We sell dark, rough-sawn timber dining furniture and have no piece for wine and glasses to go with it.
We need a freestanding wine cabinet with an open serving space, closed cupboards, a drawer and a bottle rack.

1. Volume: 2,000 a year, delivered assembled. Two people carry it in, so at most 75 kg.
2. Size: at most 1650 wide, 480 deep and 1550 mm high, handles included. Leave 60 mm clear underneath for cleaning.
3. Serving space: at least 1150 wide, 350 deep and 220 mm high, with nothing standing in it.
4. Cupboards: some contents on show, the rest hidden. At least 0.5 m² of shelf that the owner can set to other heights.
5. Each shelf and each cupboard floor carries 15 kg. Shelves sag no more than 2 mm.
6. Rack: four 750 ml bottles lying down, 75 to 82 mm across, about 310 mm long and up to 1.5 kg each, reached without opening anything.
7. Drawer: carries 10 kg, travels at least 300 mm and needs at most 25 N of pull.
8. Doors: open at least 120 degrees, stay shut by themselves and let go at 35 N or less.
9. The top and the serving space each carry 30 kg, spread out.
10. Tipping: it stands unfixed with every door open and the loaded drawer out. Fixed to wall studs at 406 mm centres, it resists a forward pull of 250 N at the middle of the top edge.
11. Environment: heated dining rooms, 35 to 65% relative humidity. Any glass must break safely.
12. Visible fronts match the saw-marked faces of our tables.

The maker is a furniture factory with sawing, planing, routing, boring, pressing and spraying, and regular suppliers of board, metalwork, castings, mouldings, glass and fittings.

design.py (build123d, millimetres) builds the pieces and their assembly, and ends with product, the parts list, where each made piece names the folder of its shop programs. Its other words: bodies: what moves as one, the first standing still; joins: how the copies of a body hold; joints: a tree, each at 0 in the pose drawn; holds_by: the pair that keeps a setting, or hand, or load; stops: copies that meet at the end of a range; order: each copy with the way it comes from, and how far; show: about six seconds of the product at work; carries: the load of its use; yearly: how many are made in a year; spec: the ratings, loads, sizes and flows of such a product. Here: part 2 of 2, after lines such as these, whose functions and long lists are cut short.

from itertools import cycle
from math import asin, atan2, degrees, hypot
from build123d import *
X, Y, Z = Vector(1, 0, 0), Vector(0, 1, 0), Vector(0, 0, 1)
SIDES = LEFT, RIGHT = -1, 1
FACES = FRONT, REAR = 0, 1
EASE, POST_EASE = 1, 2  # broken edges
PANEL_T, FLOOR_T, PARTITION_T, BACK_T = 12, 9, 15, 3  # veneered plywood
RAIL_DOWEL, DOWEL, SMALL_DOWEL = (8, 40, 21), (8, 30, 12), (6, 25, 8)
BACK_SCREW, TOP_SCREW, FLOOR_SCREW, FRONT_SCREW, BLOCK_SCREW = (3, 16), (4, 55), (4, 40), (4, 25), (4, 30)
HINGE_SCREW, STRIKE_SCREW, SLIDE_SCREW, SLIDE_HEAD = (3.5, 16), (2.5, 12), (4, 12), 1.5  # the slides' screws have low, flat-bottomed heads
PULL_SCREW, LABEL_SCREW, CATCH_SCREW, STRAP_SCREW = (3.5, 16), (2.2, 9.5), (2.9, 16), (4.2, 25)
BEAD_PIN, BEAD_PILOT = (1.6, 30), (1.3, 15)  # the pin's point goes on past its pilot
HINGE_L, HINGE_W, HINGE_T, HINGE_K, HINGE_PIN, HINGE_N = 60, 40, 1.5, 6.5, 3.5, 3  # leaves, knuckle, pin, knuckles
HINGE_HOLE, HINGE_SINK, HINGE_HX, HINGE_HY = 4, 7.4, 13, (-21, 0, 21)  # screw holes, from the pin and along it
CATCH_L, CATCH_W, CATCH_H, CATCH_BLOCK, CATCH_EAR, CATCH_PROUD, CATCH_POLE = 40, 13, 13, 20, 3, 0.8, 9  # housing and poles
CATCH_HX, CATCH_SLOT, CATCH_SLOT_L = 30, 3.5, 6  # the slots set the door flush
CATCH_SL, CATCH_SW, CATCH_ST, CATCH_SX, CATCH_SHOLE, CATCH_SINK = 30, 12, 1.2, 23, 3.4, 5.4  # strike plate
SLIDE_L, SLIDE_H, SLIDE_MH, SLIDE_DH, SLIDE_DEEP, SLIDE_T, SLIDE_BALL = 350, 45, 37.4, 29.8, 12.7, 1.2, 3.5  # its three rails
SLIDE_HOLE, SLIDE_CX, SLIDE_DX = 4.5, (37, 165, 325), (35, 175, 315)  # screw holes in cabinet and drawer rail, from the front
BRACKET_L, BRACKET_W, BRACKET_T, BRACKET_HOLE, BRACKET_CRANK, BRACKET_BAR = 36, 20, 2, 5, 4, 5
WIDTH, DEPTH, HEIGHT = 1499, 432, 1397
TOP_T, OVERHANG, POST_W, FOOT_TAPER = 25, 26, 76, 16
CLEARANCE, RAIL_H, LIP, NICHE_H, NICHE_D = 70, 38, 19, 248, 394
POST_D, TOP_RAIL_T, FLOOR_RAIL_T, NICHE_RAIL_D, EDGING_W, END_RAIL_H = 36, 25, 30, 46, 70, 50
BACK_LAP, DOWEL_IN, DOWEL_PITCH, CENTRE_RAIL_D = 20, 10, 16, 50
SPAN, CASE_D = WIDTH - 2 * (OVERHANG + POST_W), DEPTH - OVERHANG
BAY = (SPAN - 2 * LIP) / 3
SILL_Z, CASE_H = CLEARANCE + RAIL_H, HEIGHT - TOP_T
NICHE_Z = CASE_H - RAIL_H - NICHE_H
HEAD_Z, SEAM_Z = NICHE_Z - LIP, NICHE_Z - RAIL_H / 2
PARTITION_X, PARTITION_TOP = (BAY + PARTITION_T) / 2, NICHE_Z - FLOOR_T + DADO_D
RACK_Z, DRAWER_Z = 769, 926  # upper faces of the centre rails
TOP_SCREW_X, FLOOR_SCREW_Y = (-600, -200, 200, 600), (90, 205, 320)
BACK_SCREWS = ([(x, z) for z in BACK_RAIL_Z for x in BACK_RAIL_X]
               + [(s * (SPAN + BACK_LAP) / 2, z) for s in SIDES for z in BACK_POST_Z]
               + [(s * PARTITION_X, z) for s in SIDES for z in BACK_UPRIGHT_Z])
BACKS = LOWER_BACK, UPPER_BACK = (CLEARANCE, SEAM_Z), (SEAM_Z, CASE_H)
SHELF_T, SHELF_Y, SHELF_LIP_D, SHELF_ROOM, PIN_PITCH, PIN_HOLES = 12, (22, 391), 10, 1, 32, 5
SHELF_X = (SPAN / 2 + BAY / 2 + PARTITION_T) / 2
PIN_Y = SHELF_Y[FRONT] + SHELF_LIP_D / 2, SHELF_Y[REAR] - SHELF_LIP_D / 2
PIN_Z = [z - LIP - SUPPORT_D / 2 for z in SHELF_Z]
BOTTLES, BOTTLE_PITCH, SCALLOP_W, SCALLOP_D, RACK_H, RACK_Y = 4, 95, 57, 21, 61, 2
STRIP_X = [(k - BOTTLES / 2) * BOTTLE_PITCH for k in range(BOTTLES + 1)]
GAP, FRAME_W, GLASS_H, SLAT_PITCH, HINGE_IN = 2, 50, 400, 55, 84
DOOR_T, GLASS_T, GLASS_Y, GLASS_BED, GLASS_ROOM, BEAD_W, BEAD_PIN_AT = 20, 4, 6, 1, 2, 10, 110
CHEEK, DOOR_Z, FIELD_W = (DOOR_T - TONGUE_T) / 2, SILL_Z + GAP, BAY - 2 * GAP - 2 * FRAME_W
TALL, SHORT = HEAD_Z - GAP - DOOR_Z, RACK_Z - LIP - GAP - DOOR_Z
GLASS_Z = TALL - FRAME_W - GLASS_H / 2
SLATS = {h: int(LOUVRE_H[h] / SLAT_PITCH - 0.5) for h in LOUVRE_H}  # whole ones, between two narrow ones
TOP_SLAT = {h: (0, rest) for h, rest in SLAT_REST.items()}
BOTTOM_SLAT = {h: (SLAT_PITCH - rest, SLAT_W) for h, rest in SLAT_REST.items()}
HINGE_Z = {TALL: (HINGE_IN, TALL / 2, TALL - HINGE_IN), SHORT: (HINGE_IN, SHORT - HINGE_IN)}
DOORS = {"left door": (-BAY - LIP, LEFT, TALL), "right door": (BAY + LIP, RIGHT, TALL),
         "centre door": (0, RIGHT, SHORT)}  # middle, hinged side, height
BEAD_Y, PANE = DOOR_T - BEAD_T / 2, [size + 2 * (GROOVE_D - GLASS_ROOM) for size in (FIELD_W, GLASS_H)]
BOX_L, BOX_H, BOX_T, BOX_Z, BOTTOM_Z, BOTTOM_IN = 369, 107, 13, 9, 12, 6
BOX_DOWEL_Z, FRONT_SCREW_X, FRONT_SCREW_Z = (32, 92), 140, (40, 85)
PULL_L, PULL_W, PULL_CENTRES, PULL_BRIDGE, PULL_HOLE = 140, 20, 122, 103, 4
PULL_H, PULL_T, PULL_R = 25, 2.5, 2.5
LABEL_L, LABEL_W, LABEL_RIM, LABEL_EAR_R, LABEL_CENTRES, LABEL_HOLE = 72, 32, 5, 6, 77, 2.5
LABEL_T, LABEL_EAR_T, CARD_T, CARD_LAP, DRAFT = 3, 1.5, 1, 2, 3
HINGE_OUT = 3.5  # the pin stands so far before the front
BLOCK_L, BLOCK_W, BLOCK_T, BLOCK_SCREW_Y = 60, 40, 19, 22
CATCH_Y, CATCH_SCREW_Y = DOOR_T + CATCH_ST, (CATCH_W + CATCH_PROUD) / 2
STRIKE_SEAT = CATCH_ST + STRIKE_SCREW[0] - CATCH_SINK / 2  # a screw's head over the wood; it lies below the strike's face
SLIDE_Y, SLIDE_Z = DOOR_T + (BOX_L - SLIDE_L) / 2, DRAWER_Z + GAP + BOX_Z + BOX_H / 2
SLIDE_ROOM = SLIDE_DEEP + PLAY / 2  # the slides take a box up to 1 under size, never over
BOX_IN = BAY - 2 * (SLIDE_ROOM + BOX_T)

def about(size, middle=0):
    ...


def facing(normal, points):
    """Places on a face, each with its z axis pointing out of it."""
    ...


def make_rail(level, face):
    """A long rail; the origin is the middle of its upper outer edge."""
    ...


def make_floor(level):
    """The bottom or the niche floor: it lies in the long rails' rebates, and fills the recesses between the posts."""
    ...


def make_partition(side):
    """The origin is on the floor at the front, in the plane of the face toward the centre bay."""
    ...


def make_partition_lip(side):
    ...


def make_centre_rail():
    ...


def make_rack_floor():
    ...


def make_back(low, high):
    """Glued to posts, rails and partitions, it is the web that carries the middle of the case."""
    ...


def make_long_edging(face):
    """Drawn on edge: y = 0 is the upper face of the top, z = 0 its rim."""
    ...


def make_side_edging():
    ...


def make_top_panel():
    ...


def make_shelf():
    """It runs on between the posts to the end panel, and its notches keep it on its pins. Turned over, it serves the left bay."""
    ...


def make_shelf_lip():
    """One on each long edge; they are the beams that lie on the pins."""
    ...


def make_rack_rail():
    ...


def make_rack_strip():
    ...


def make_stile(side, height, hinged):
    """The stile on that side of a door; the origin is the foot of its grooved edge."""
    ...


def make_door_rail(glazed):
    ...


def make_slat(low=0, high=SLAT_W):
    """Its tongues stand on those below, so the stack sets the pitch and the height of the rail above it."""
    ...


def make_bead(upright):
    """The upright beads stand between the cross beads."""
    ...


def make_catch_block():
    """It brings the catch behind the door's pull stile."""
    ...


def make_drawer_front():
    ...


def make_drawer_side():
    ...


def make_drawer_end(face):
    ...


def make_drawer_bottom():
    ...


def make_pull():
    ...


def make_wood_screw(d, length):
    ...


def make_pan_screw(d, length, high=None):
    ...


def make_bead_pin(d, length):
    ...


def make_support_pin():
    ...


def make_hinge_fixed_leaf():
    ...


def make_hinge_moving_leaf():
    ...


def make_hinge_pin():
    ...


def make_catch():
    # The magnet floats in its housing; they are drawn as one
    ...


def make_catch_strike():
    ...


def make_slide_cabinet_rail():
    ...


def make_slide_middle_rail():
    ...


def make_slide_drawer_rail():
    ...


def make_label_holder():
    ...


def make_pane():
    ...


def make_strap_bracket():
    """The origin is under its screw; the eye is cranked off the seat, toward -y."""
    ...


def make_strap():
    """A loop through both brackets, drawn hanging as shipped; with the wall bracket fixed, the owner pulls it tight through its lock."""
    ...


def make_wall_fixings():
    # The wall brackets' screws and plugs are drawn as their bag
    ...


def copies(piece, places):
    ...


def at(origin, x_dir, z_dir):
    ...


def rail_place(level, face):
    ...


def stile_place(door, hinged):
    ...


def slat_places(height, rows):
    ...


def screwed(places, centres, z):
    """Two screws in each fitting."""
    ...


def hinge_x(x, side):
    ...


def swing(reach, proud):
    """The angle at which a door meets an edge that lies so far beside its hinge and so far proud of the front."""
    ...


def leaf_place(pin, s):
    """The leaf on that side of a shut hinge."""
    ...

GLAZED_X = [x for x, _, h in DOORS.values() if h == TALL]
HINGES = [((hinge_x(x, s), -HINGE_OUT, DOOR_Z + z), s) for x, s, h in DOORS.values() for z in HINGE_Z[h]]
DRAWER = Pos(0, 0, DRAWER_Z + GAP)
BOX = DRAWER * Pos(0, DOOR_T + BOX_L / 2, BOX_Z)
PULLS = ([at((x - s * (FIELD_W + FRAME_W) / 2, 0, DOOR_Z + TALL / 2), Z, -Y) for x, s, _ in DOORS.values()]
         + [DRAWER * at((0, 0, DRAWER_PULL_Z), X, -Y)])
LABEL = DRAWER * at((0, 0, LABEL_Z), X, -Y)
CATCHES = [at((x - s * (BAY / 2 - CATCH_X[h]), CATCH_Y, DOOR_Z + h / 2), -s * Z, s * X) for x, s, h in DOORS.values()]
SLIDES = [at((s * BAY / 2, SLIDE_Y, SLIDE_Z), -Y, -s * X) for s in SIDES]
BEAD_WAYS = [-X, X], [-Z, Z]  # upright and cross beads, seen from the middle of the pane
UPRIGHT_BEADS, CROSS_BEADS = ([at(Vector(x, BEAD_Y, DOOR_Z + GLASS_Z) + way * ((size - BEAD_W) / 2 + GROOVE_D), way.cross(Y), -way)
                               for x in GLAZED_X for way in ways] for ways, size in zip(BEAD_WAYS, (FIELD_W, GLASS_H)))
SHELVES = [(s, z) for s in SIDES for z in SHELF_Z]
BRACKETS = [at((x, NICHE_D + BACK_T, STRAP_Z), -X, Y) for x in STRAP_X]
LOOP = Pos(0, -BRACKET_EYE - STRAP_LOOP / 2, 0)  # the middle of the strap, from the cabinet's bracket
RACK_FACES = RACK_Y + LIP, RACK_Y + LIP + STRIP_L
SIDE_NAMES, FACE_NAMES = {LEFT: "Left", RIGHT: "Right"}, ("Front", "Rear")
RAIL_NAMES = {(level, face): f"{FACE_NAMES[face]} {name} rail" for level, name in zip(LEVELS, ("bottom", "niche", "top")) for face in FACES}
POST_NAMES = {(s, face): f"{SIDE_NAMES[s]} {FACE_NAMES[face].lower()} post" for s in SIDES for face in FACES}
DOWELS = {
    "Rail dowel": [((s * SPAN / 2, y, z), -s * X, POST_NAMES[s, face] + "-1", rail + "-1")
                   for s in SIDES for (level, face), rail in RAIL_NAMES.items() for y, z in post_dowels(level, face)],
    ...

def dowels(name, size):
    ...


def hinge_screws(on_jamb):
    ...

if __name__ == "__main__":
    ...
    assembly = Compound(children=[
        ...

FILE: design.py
        rail_place(CASE_H, REAR) * make_rail(CASE_H, REAR),  # Rear top rail-1
        *dowels("Rail dowel", RAIL_DOWEL),  # Rail dowel
        Pos(0, 0, SILL_Z) * make_floor(SILL_Z),  # Bottom-1
        Pos(0, 0, NICHE_Z) * make_floor(NICHE_Z),  # Niche floor-1
        Pos(-BAY / 2, 0, 0) * make_partition(LEFT),  # Left partition-1

        Pos(BAY / 2, 0, 0) * make_partition(RIGHT),  # Right partition-1
        Pos(-BAY / 2, 0, 0) * make_partition_lip(LEFT),  # Left partition lip-1
        Pos(BAY / 2, 0, 0) * make_partition_lip(RIGHT),  # Right partition lip-1
        *dowels("Lip dowel", SMALL_DOWEL),  # Lip dowel
        *copies(make_centre_rail(), [Pos(0, 0, z) for z in (RACK_Z, DRAWER_Z)]),  # Centre rail
        *dowels("Centre dowel", DOWEL),  # Centre dowel
        Pos(0, CENTRE_RAIL_D, RACK_Z) * make_rack_floor(),  # Rack floor-1
        *copies(make_wood_screw(*FLOOR_SCREW), facing(-Z, [(s * PARTITION_X, y, SILL_Z - FLOOR_T) for s in SIDES for y in FLOOR_SCREW_Y])),  # Floor screw
        at((0, -OVERHANG, HEIGHT), X, Y) * make_long_edging(FRONT),  # Front edging-1
        at((0, CASE_D, HEIGHT), -X, -Y) * make_long_edging(REAR),  # Rear edging-1
        *copies(make_side_edging(), [at((s * WIDTH / 2, DEPTH / 2 - OVERHANG, HEIGHT), s * Y, -s * X) for s in SIDES]),  # Side edging
        Pos(0, DEPTH / 2 - OVERHANG, HEIGHT) * make_top_panel(),  # Top panel-1
        *copies(make_wood_screw(*TOP_SCREW), facing(-Z, [(x, y, CASE_H - RAIL_H) for y in about(NICHE_D - TOP_RAIL_T, NICHE_D / 2) for x in TOP_SCREW_X])),  # Top screw
        Pos(0, NICHE_D, CLEARANCE) * make_back(*LOWER_BACK),  # Lower back-1
        Pos(0, NICHE_D, SEAM_Z) * make_back(*UPPER_BACK),  # Upper back-1
        *copies(make_wood_screw(*BACK_SCREW), facing(Y, [(x, NICHE_D + BACK_T, z) for x, z in BACK_SCREWS])),  # Back screw
        *copies(make_strap_bracket(), BRACKETS),  # Cabinet bracket
        *copies(make_strap(), [place * LOOP * Pos(0, 0, BRACKET_CRANK + BRACKET_T / 2) for place in BRACKETS]),  # Anti-tip strap
        *copies(make_strap_bracket(), [place * LOOP * LOOP * Rot(0, 0, 180) for place in BRACKETS]),  # Wall bracket
        *copies(make_pan_screw(*STRAP_SCREW), [place * Pos(0, 0, BRACKET_T) for place in BRACKETS]),  # Strap screw
        at((0, NICHE_D + BACK_T, NICHE_Z + NICHE_H / 2), X, Y) * make_wall_fixings(),  # Wall fixings-1
        *copies(make_shelf(), [at((s * SHELF_X, 0, z - SHELF_T / 2), s * X, s * Z) for s, z in SHELVES]),  # Shelf
        *copies(make_shelf_lip(), [Location((s * SHELF_X, SHELF_Y[face], z), (0, 0, face * 180)) for s, z in SHELVES for face in FACES]),  # Shelf lip

        *copies(make_support_pin(), [at((s * SHELF_X + e * (SPAN / 2 - SHELF_X), y, z), Y, -e * X) for e in SIDES for s in SIDES for z in PIN_Z for y in PIN_Y]),  # Shelf pin
        *copies(make_rack_rail(), [Pos(0, RACK_Y, RACK_Z), at((0, RACK_FACES[REAR] + LIP, RACK_Z), -X, Z)]),  # Rack rail
        *copies(make_rack_strip(), [at((x, sum(RACK_FACES) / 2, RACK_Z + RACK_H - LIP / 2), Y, Z) for x in STRIP_X]),  # Rack strip
        *dowels("Rack dowel", DOWEL),  # Rack dowel
        stile_place("left door", True) * make_stile(LEFT, TALL, True),  # Left hinge stile-1
        stile_place("left door", False) * make_stile(RIGHT, TALL, False),  # Left pull stile-1
        stile_place("right door", True) * make_stile(RIGHT, TALL, True),  # Right hinge stile-1
        stile_place("right door", False) * make_stile(LEFT, TALL, False),  # Right pull stile-1
        stile_place("centre door", True) * make_stile(RIGHT, SHORT, True),  # Centre hinge stile-1
        stile_place("centre door", False) * make_stile(LEFT, SHORT, False),  # Centre pull stile-1
        *copies(make_door_rail(False), [Pos(x, 0, DOOR_Z) for x, *_ in DOORS.values()] + [Pos(0, 0, DOOR_Z + SHORT - FRAME_W)]),  # Door rail
        *copies(make_door_rail(True), [at((x, 0, DOOR_Z + GLASS_Z - up * (GLASS_H / 2 + FRAME_W)), up * X, up * Z) for x in GLAZED_X for up in (1, -1)]),  # Glazing rail
        *copies(make_slat(), slat_places(TALL, range(SLATS[TALL])) + slat_places(SHORT, range(SLATS[SHORT]))),  # Slat
        *copies(make_slat(*TOP_SLAT[TALL]), slat_places(TALL, [SLATS[TALL]])),  # Top slat
        *copies(make_slat(*BOTTOM_SLAT[TALL]), slat_places(TALL, [-1])),  # Bottom slat
        *copies(make_slat(*TOP_SLAT[SHORT]), slat_places(SHORT, [SLATS[SHORT]])),  # Centre top slat
        *copies(make_slat(*BOTTOM_SLAT[SHORT]), slat_places(SHORT, [-1])),  # Centre bottom slat
        *copies(make_pane(), [Pos(x, GLASS_Y, DOOR_Z + GLASS_Z) for x in GLAZED_X]),  # Pane
        *copies(make_bead(True), UPRIGHT_BEADS),  # Upright bead
        *copies(make_bead(False), CROSS_BEADS),  # Cross bead
        *copies(make_bead_pin(*BEAD_PIN), screwed(UPRIGHT_BEADS + CROSS_BEADS, 2 * BEAD_PIN_AT, BEAD_W / 2)),  # Bead pin
        *copies(make_hinge_fixed_leaf(), [leaf_place(pin, RIGHT) for pin, _ in HINGES]),  # Outer leaf
        *copies(make_hinge_moving_leaf(), [leaf_place(pin, LEFT) for pin, _ in HINGES]),  # Inner leaf
        *copies(make_hinge_pin(), [leaf_place(pin, RIGHT) for pin, _ in HINGES]),  # Hinge pin
        *copies(make_wood_screw(*HINGE_SCREW), hinge_screws(True)),  # Jamb screw
        *copies(make_wood_screw(*HINGE_SCREW), hinge_screws(False)),  # Stile screw
        *copies(make_catch_block(), CATCHES),  # Catch block
        *copies(make_wood_screw(*BLOCK_SCREW), screwed([place * Pos(0, BLOCK_SCREW_Y, 0) for place in CATCHES], CATCH_HX, 0)),  # Block screw
        *copies(make_catch(), CATCHES),  # Catch
        *copies(make_pan_screw(*CATCH_SCREW), screwed([place * Pos(0, CATCH_SCREW_Y, 0) for place in CATCHES], CATCH_HX, CATCH_EAR)),  # Catch screw
        *copies(make_catch_strike(), CATCHES),  # Strike
        *copies(make_wood_screw(*STRIKE_SCREW), screwed([place * at((0, -CATCH_ST, CATCH_H / 2), X, Y) for place in CATCHES], CATCH_SX, STRIKE_SEAT)),  # Strike screw
        DRAWER * make_drawer_front(),  # Drawer front-1
        *copies(make_drawer_side(), [BOX * at((s * BOX_IN / 2, 0, 0), s * Y, Z) for s in SIDES]),  # Drawer side
        BOX * Pos(0, BOX_T - BOX_L / 2, 0) * make_drawer_end(FRONT),  # Front drawer end-1
        BOX * at((0, BOX_L / 2 - BOX_T, 0), -X, Z) * make_drawer_end(REAR),  # Rear drawer end-1
        BOX * Pos(0, 0, BOTTOM_Z) * make_drawer_bottom(),  # Drawer bottom-1
        *dowels("Drawer dowel", SMALL_DOWEL),  # Drawer dowel
        *copies(make_wood_screw(*FRONT_SCREW), [BOX * at((s * FRONT_SCREW_X, BOX_T - BOX_L / 2, z), X, Y) for s in SIDES for z in FRONT_SCREW_Z]),  # Front screw
        *copies(make_slide_cabinet_rail(), SLIDES),  # Cabinet rail
        *copies(make_slide_middle_rail(), [place * Pos(0, 0, (SLIDE_ROOM - SLIDE_DEEP) / 2) for place in SLIDES]),  # Middle rail
        *copies(make_slide_drawer_rail(), [place * Pos(0, 0, SLIDE_ROOM - SLIDE_DEEP) for place in SLIDES]),  # Drawer rail
        *copies(make_pan_screw(*SLIDE_SCREW, SLIDE_HEAD), [place * Pos(-x, 0, SLIDE_T) for place in SLIDES for x in SLIDE_CX]),  # Slide screw
        *copies(make_pan_screw(*SLIDE_SCREW, SLIDE_HEAD), [place * at((-x, 0, SLIDE_ROOM - SLIDE_T), X, -Z) for place in SLIDES for x in SLIDE_DX]),  # Runner screw
        *copies(make_pull(), PULLS),  # Pull
        *copies(make_pan_screw(*PULL_SCREW), screwed(PULLS, PULL_CENTRES, PULL_T)),  # Pull screw
        LABEL * make_label_holder(),  # Label holder-1
        *copies(make_pan_screw(*LABEL_SCREW), screwed([LABEL], LABEL_CENTRES, LABEL_EAR_T)),  # Label screw
    ])


# ---- Product

def names(piece, count, batch=0):
    """The names of one batch of so many copies."""
    return [f"{piece}-{batch * count + k + 1}" for k in range(count)]


def put(these, way, travel):
    return {"put": [these] if isinstance(these, str) else these, "from": list(way), "travel": travel}


def built(name, first, steps, way, travel):
    """A group that is built aside and then put in."""
    return [{"group": name, "steps": [{"put": [first]}, *steps]}, put("@" + name, way, travel)]


def glued(these, those):
    return [[a, b, "glue"] for a in these for b in those]


def made(pieces, material, finish):
    return {name: {"folder": name.lower().replace(" ", "_"), "material": material, "finish": finish} for name in pieces}


def bought(pieces, unit, finish, **more):
    return {name: {"bought": unit, "finish": finish, **more} for name in pieces}


def unit(name, finish, material, grams):
    """The parts of one bought unit, each with its mass."""
    return {part: {"bought": name, "finish": finish, "material": material, "grams": mass} for part, mass in grams.items()}


def run_out(travel):
    """The drawer so far out: the slides' middle rails go half the way."""
    return dict.fromkeys(("drawer", "left slide", "right slide"), travel / 2)


def door(k):
    """Copies, joins and steps of the left, right or centre door, and its hinges on the case."""
    name, (x, side, height) = list(DOORS.items())[k]
    hinge, latch = (f"{name.split()[0].capitalize()} {kind} stile-1" for kind in ("hinge", "pull"))
    hinges, whole = range(k * len(HINGE_Z[TALL]), k * len(HINGE_Z[TALL]) + len(HINGE_Z[height])), k * SLATS[TALL]
    outer, inner, pins = ([f"{piece}-{n + 1}" for n in hinges] for piece in ("Outer leaf", "Inner leaf", "Hinge pin"))
    fixed, moving = (outer, inner) if side == RIGHT else (inner, outer)  # one hinge serves both hands, with its pin's head up
    jamb_screws, stile_screws = (sum((names(piece, len(HINGE_HY), n) for n in hinges), []) for piece in ("Jamb screw", "Stile screw"))
    slats = [f"Slat-{whole + n + 1}" for n in range(SLATS[height])]
    if height == TALL:
        rails, slats = [f"Door rail-{k + 1}", *names("Glazing rail", 2, k)], [f"Bottom slat-{k + 1}", *slats, f"Top slat-{k + 1}"]
        glazing = [put(f"Pane-{k + 1}", Y, 30), put(names("Upright bead", 2, k), Y, 30), put(names("Cross bead", 2, k), Y, 30),
                   *[put(names("Bead pin", 2, 4 * pair + 2 * k + n), -way, 35) for pair, ways in enumerate(BEAD_WAYS) for n, way in enumerate(ways)]]
        bedding = glued([f"Pane-{k + 1}"], rails[1:])  # clear silicone fills the room round the pane and under its beads; it is not drawn
    else:
        rails, slats, glazing, bedding = names("Door rail", 2, 1), ["Centre bottom slat-1", *slats, "Centre top slat-1"], [], []
    steps = [*[put(these, -side * X, 30) for these in (rails[0], slats[::2], slats[1::2], rails[1:], latch)], *glazing,
             put(f"Pull-{k + 1}", -Y, 20), put(names("Pull screw", 2, k), -Y, 30), put(f"Strike-{k + 1}", Y, 10), put(names("Strike screw", 2, k), Y, 20),
             put(moving, side * X, 10), put(stile_screws, side * X, 20)]
    group, hang = built(name, hinge, steps, -Y, 60)
    hang["turn"] = {"at": [hinge_x(x, side), -HINGE_OUT, 0], "axis": [0, 0, side], "angle": 90}  # a door is hung open
    return {"copies": [hinge] + [copy for step in steps for copy in step["put"]], "joins": glued(rails + slats, [hinge, latch]) + bedding,
            "jamb": [put(fixed, -side * X, 10), {"put": jamb_screws, "path": [[-side * 30, 0, 0], [0, -60, 0]]}],
            "steps": [group, hang, put(pins, Z, 70)]}


def end_frame(k):
    front, rear = (POST_NAMES[SIDES[k], face] + "-1" for face in FACES)
    steps = [put(names("End rail", 2, k), Y, 30), put(f"End panel-{k + 1}", Y, 30), put(rear, Y, 30), put(names("Glide", 2, k), -Z, 20),
             put(names("Rail dowel", 12, k), -SIDES[k] * X, 30)]
    return {"group": f"end {k + 1}", "steps": [{"put": [front]}, *steps]}


def lipped(k):
    side = SIDE_NAMES[SIDES[k]]
    return {"group": f"partition {k + 1}", "steps": [{"put": [f"{side} partition-1"]}, put(names("Lip dowel", 3, k), -Y, 30), put(f"{side} partition lip-1", -Y, 30)]}


def shelf_steps(k):
    """A shelf is lipped, slid in with its outer end raised 30 degrees, and swung down between the posts onto its pins."""
    s, z = SHELVES[k]
    group, slide = built(f"shelf {k + 1}", f"Shelf-{k + 1}", [put(lip, way, 20) for lip, way in zip(names("Shelf lip", 2, k), (-Y, Y))], -Y, 420)
    return [group, {**slide, "turn": {"at": [s * PARTITION_X, 0, z + SHELF_T], "axis": [0, -s, 0], "angle": 30}}]


def rails_at(level):
    return [RAIL_NAMES[level, face] + "-1" for face in FACES]


# The plywood is faced with acacia veneer, and "walnut" is the stain on both
# Each wooden piece is sanded, stained and varnished (the backs are painted) with its glue faces masked
WOOD, DARK, IRON = "walnut", "#24160f paint", "blackened steel"
KIT = "anti-tip kit: two steel brackets on a locking nylon strap 7.6 x 370, 540 N"
DOOR_SETS = [door(k) for k in range(len(DOORS))]
DRAWER_STEPS = [
    put(names("Drawer dowel", 4), X, 20), put(["Front drawer end-1", "Rear drawer end-1"], X, 30), put("Drawer bottom-1", X, 400),
    put(names("Drawer dowel", 4, 1), X, 30), put("Drawer side-2", X, 20), put("Drawer front-1", -Y, 20), put(names("Front screw", 4), Y, 30),
    put("Pull-4", -Y, 20), put(names("Pull screw", 2, 3), -Y, 30), put("Label holder-1", -Y, 10), put(names("Label screw", 2), -Y, 15),
    *[step for k, s in enumerate(SIDES) for step in (put(f"Drawer rail-{k + 1}", s * X, 15), put(names("Runner screw", 3, k), s * X, 20))]]
SIDE_SWING = swing(HINGE_K / 2 + POST_W - POST_EASE, 0)
SWINGS = [(SIDE_SWING, "Left hinge stile-1", "Left front post-1"), (SIDE_SWING, "Right hinge stile-1", "Right front post-1"),
          (swing(HINGE_K / 2 + LIP + GAP + (FRAME_W - PULL_W) / 2, PULL_H), "Centre hinge stile-1", "Pull-2")]
STAGE = SLIDE_L / 2
SECOND_STAGE = {"after": {"drawer": STAGE}}

product = {
    "name": "Rustic three-door wine cabinet",
    "yearly": 2000,
    "pieces": {
        **made([*POST_NAMES.values(), *RAIL_NAMES.values(), "End rail", "Left partition lip", "Right partition lip", "Centre rail",
                "Front edging", "Rear edging", "Side edging", "Shelf lip", "Rack rail", "Rack strip",
                *[f"{which} {kind} stile" for which in ("Left", "Right", "Centre") for kind in ("hinge", "pull")], "Door rail", "Glazing rail",
                "Slat", "Top slat", "Bottom slat", "Centre top slat", "Centre bottom slat", "Upright bead", "Cross bead", "Catch block",
                "Drawer front", "Drawer side", "Front drawer end", "Rear drawer end"], "acacia", WOOD),
        **made(["End panel", "Bottom", "Niche floor", "Left partition", "Right partition", "Rack floor", "Top panel", "Shelf", "Drawer bottom"], "plywood", WOOD),
        **made(["Lower back", "Upper back"], "plywood", DARK),
        **made(["Pull"], "structural steel S355", "black paint"),  # the paint is a powder coat
        **bought(["Label holder"], "card frame label holder 84 x 32, die-cast zinc, black", "black paint", material="zinc", grams=15),
        **bought(["Rail dowel"], "wood dowel 8 x 40, beech, fluted", "beech", material="beech", grams=1.3),
        **bought(["Centre dowel", "Rack dowel"], "wood dowel 8 x 30, beech, fluted", "beech", material="beech", grams=1),
        **bought(["Lip dowel", "Drawer dowel"], "wood dowel 6 x 25, beech, fluted", "beech", material="beech", grams=0.5),
        **bought(["Jamb screw", "Stile screw"], "WOOD %gx%g" % HINGE_SCREW, IRON),
        **{name: {"bought": "WOOD %gx%g" % size} for name, size in (
            ("Back screw", BACK_SCREW), ("Top screw", TOP_SCREW), ("Floor screw", FLOOR_SCREW), ("Front screw", FRONT_SCREW),
            ("Block screw", BLOCK_SCREW), ("Strike screw", STRIKE_SCREW))},
        **bought(["Slide screw", "Runner screw"], "drawer slide screw %g x %g, low pan head %g high, for wood" % (*SLIDE_SCREW, SLIDE_HEAD), "zinc steel", material="mild steel",
                 grams=1.3, threads=[{"male": True, "d": SLIDE_SCREW[0], "pitch": -1.8, "from": [0, 0, 0], "to": [0, 0, -SLIDE_SCREW[1]]}]),
        **{name: {"bought": "TAPPING %gx%g" % size, "finish": IRON} for name, size in (("Pull screw", PULL_SCREW), ("Label screw", LABEL_SCREW),
                                                                                      ("Catch screw", CATCH_SCREW), ("Strap screw", STRAP_SCREW))},
        **bought(["Bead pin"], "nail 1.6 x 30, lost head 2.4, steel", "bright steel", material="mild steel wire", grams=0.5),
        **bought(["Glide"], "push-in furniture glide 20 x 3, ribbed stem 12 long for a 6 hole, nylon", "black plastic", material="pa6", grams=1.5),
        **bought(["Shelf pin"], "shelf support pin 5 x 16, steel, 15 kg", "nickel", material="mild steel", grams=2.7),
        **unit("loose-pin butt hinge 60 x 40 x 1.5, flat tips, steel, 10 kg a pair", IRON, "mild steel", {"Outer leaf": 18.6, "Inner leaf": 15.5, "Hinge pin": 5}),
        **bought(["Catch"], "magnetic catch 40 x 13, 3 kg", "brown plastic", material="abs", grams=10.7),
        **bought(["Strike"], "strike plate 30 x 12 of the magnetic catch", "zinc steel", material="mild steel", grams=3.2),
        **unit("ball-bearing drawer slide 45 x 350, full extension, soft-close, 35 kg", "zinc steel", "zinc steel",
               {"Cabinet rail": 204, "Middle rail": 193, "Drawer rail": 155}),
        **bought(["Pane"], "toughened glass %g x %g x %g" % (*PANE, GLASS_T), "clear", material="glass", grams=1500),
        **bought(["Cabinet bracket", "Wall bracket"], KIT, "zinc steel", material="mild steel", grams=11),
        **bought(["Anti-tip strap"], KIT, "black plastic", material="pa66", grams=5),
        **bought(["Wall fixings"], "wall fixings of the anti-tip kits: 2 screws 5 x 50 and 2 plugs, in a self-adhesive paper bag", "white paper", material="paper", grams=18)},
    "bodies": {"case": ["Left front post-1"], **{name: parts["copies"] for name, parts in zip(DOORS, DOOR_SETS)},
               "left slide": ["Middle rail-1"], "right slide": ["Middle rail-2"],
               "drawer": ["Drawer side-1"] + [copy for step in DRAWER_STEPS for copy in step["put"]]},
    "joins": [
        *[join for name, row in DOWELS.items() for k, (_, _, *pair) in enumerate(row, 1) for join in glued([f"{name}-{k}"], pair)],
        *[join for k, s in enumerate(SIDES) for join in glued([*names("End rail", 2, k), f"End panel-{k + 1}"], [POST_NAMES[s, face] + "-1" for face in FACES])],
        *[join for k in range(len(SIDES)) for join in glued([f"End panel-{k + 1}"], names("End rail", 2, k))],
        *glued(["Bottom-1"], rails_at(SILL_Z)), *glued(["Niche floor-1"], rails_at(NICHE_Z)),
        *glued(["Niche floor-1", "Rack floor-1"], ["Left partition-1", "Right partition-1"]),
        *glued(["Lower back-1", "Upper back-1"], ["Left rear post-1", "Right rear post-1", "Rear niche rail-1"]),
        *glued(["Lower back-1"], ["Left partition-1", "Right partition-1", "Rear bottom rail-1"]), *glued(["Upper back-1"], ["Rear top rail-1", "Wall fixings-1"]),
        *glued(["Left partition lip-1"], ["Left partition-1"]), *glued(["Right partition lip-1"], ["Right partition-1"]),
        *glued(["Centre rail-1"], ["Rack floor-1", "Rack rail-1"]), *glued(["Rack floor-1"], ["Rack rail-2"]),
        *glued(["Top panel-1", *names("Side edging", 2)], ["Front edging-1", "Rear edging-1"]), *glued(["Top panel-1"], names("Side edging", 2)),
        *[[f"Glide-{k}", post + "-1", "press"] for k, post in enumerate(POST_NAMES.values(), 1)],
        *[[lip, f"Shelf-{k + 1}", "glue"] for k in range(4) for lip in names("Shelf lip", 2, k)],
        *[[lip, pin, "rests"] for end in range(2) for lip, pin in zip(names("Shelf lip", 8), names("Shelf pin", 8, end))],
        *[join for parts in DOOR_SETS for join in parts["joins"]]],
    "joints": [
        # The magnet holds a door only while it is shut; open, it stays where it is left on its upright pins
        *[{"name": name, "type": "hinge", "on": "case", "moves": name, "at": [hinge_x(x, s), -HINGE_OUT, DOOR_Z + h / 2], "axis": [0, 0, s], "range": [0, wide],
           "holds_by": [f"Strike-{k}", f"Catch-{k}"]} for k, ((name, (x, s, h)), (wide, *_)) in enumerate(zip(DOORS.items(), SWINGS), 1)],
        # The drawer runs out 350 in two stages. Inside the slides, tabs stop it, springs keep it shut and levers free it to come out
        *[{"name": name, "type": "slide", "on": on, "moves": name, "at": [s * BAY / 2, SLIDE_Y, SLIDE_Z], "axis": [0, -1, 0], "range": [0, STAGE], **more}
          for name, on, s, more in (("drawer", "left slide", LEFT, {}), ("left slide", "case", LEFT, SECOND_STAGE), ("right slide", "case", RIGHT, SECOND_STAGE))]],
    "stops": [*[{"joint": name, "at": 0, "between": [f"Strike-{k}", f"Catch-{k}"]} for k, name in enumerate(DOORS, 1)],
              *[{"joint": name, "at": wide, "between": pair} for name, (wide, *pair) in zip(DOORS, SWINGS)]],

    "order": [
        # Each stage is clamped and left to set by itself: the lipped partitions, the centre bay, each floor in its rails, the two ends
        lipped(0), lipped(1), {"put": ["@partition 1"]}, put(names("Centre dowel", 4), X, 20),
        put(names("Centre rail", 2), X, 30), put("Rack floor-1", X, 30), put(names("Centre dowel", 4, 1), X, 30), put("@partition 2", X, 30),
        *built("bottom", "Bottom-1", [put(rails_at(SILL_Z), -Z, 20)], -Z, 30), put(names("Floor screw", 6), -Z, 50),
        *built("niche floor", "Niche floor-1", [put(rails_at(NICHE_Z), -Z, 20)], Z, 50), end_frame(0), end_frame(1),
        # Only the rails' dowels are wet when the case press closes the ends on this core and squares it
        put("@end 1", -X, 60), put(rails_at(CASE_H), X, 30), put("@end 2", X, 60),
        *built("top", "Front edging-1", [put("Top panel-1", Y, 30), put("Side edging-1", -X, 80), put("Side edging-2", X, 80), put("Rear edging-1", Y, 30)], Z, 30),
        put(names("Top screw", 8), -Z, 60),
        *built("rack", "Rack rail-1", [put(names("Rack dowel", 5), Y, 20), put(names("Rack strip", 5), Y, 30), put(names("Rack dowel", 5, 1), Y, 30),
                                       put("Rack rail-2", Y, 20)], -Y, 370),
        *[step for k, s in enumerate(SIDES) for step in (put([f"Cabinet rail-{k + 1}", f"Middle rail-{k + 1}"], -s * X, 20), put(names("Slide screw", 3, k), -s * X, 30))],
        *[put(these, s * X, 40) for k, (_, s, _) in enumerate(DOORS.values())
          for these in (f"Catch block-{k + 1}", names("Block screw", 2, k), f"Catch-{k + 1}", names("Catch screw", 2, k))],
        put("Lower back-1", Y, 20), put("Upper back-1", Y, 20), put(names("Back screw", len(BACK_SCREWS)), Y, 30),
        *[put([f"{part}-{k}" for part in ("Cabinet bracket", "Anti-tip strap", "Wall bracket")], Y, 20) for k in (1, 2)],
        put(names("Strap screw", 2), Y, 30), put("Wall fixings-1", Y, 20),
        put(names("Shelf pin", 8), X, 20), put(names("Shelf pin", 8, 1), -X, 20),
        *[step for k in range(4) for step in shelf_steps(k)],
        *[step for parts in DOOR_SETS for step in parts["jamb"]], *[step for parts in DOOR_SETS for step in parts["steps"]],
        *built("drawer", "Drawer side-1", DRAWER_STEPS, -Y, 420)],
    "show": [{"move": {"left door": 105, "right door": 105}, "seconds": 1.5}, {"move": run_out(SLIDE_L), "seconds": 1},
             {"move": {"centre door": 95}, "seconds": 1}, {"move": {**run_out(0), "centre door": 0}, "seconds": 1.2},
             {"move": {"left door": 0, "right door": 0}, "seconds": 1.5}],
    "carries": [*[{"on": [shelf], "newtons": 150} for shelf in names("Shelf", 4)], {"on": ["Drawer bottom-1"], "newtons": 100},
                {"on": names("Rack strip", 5), "newtons": 60}, {"on": ["Bottom-1"], "newtons": 450},
                {"on": ["Niche floor-1"], "newtons": 300}, {"on": ["Top panel-1"], "newtons": 300}],
    "spec": {"size": [WIDTH, DEPTH, HEIGHT], "grams": 67800}}
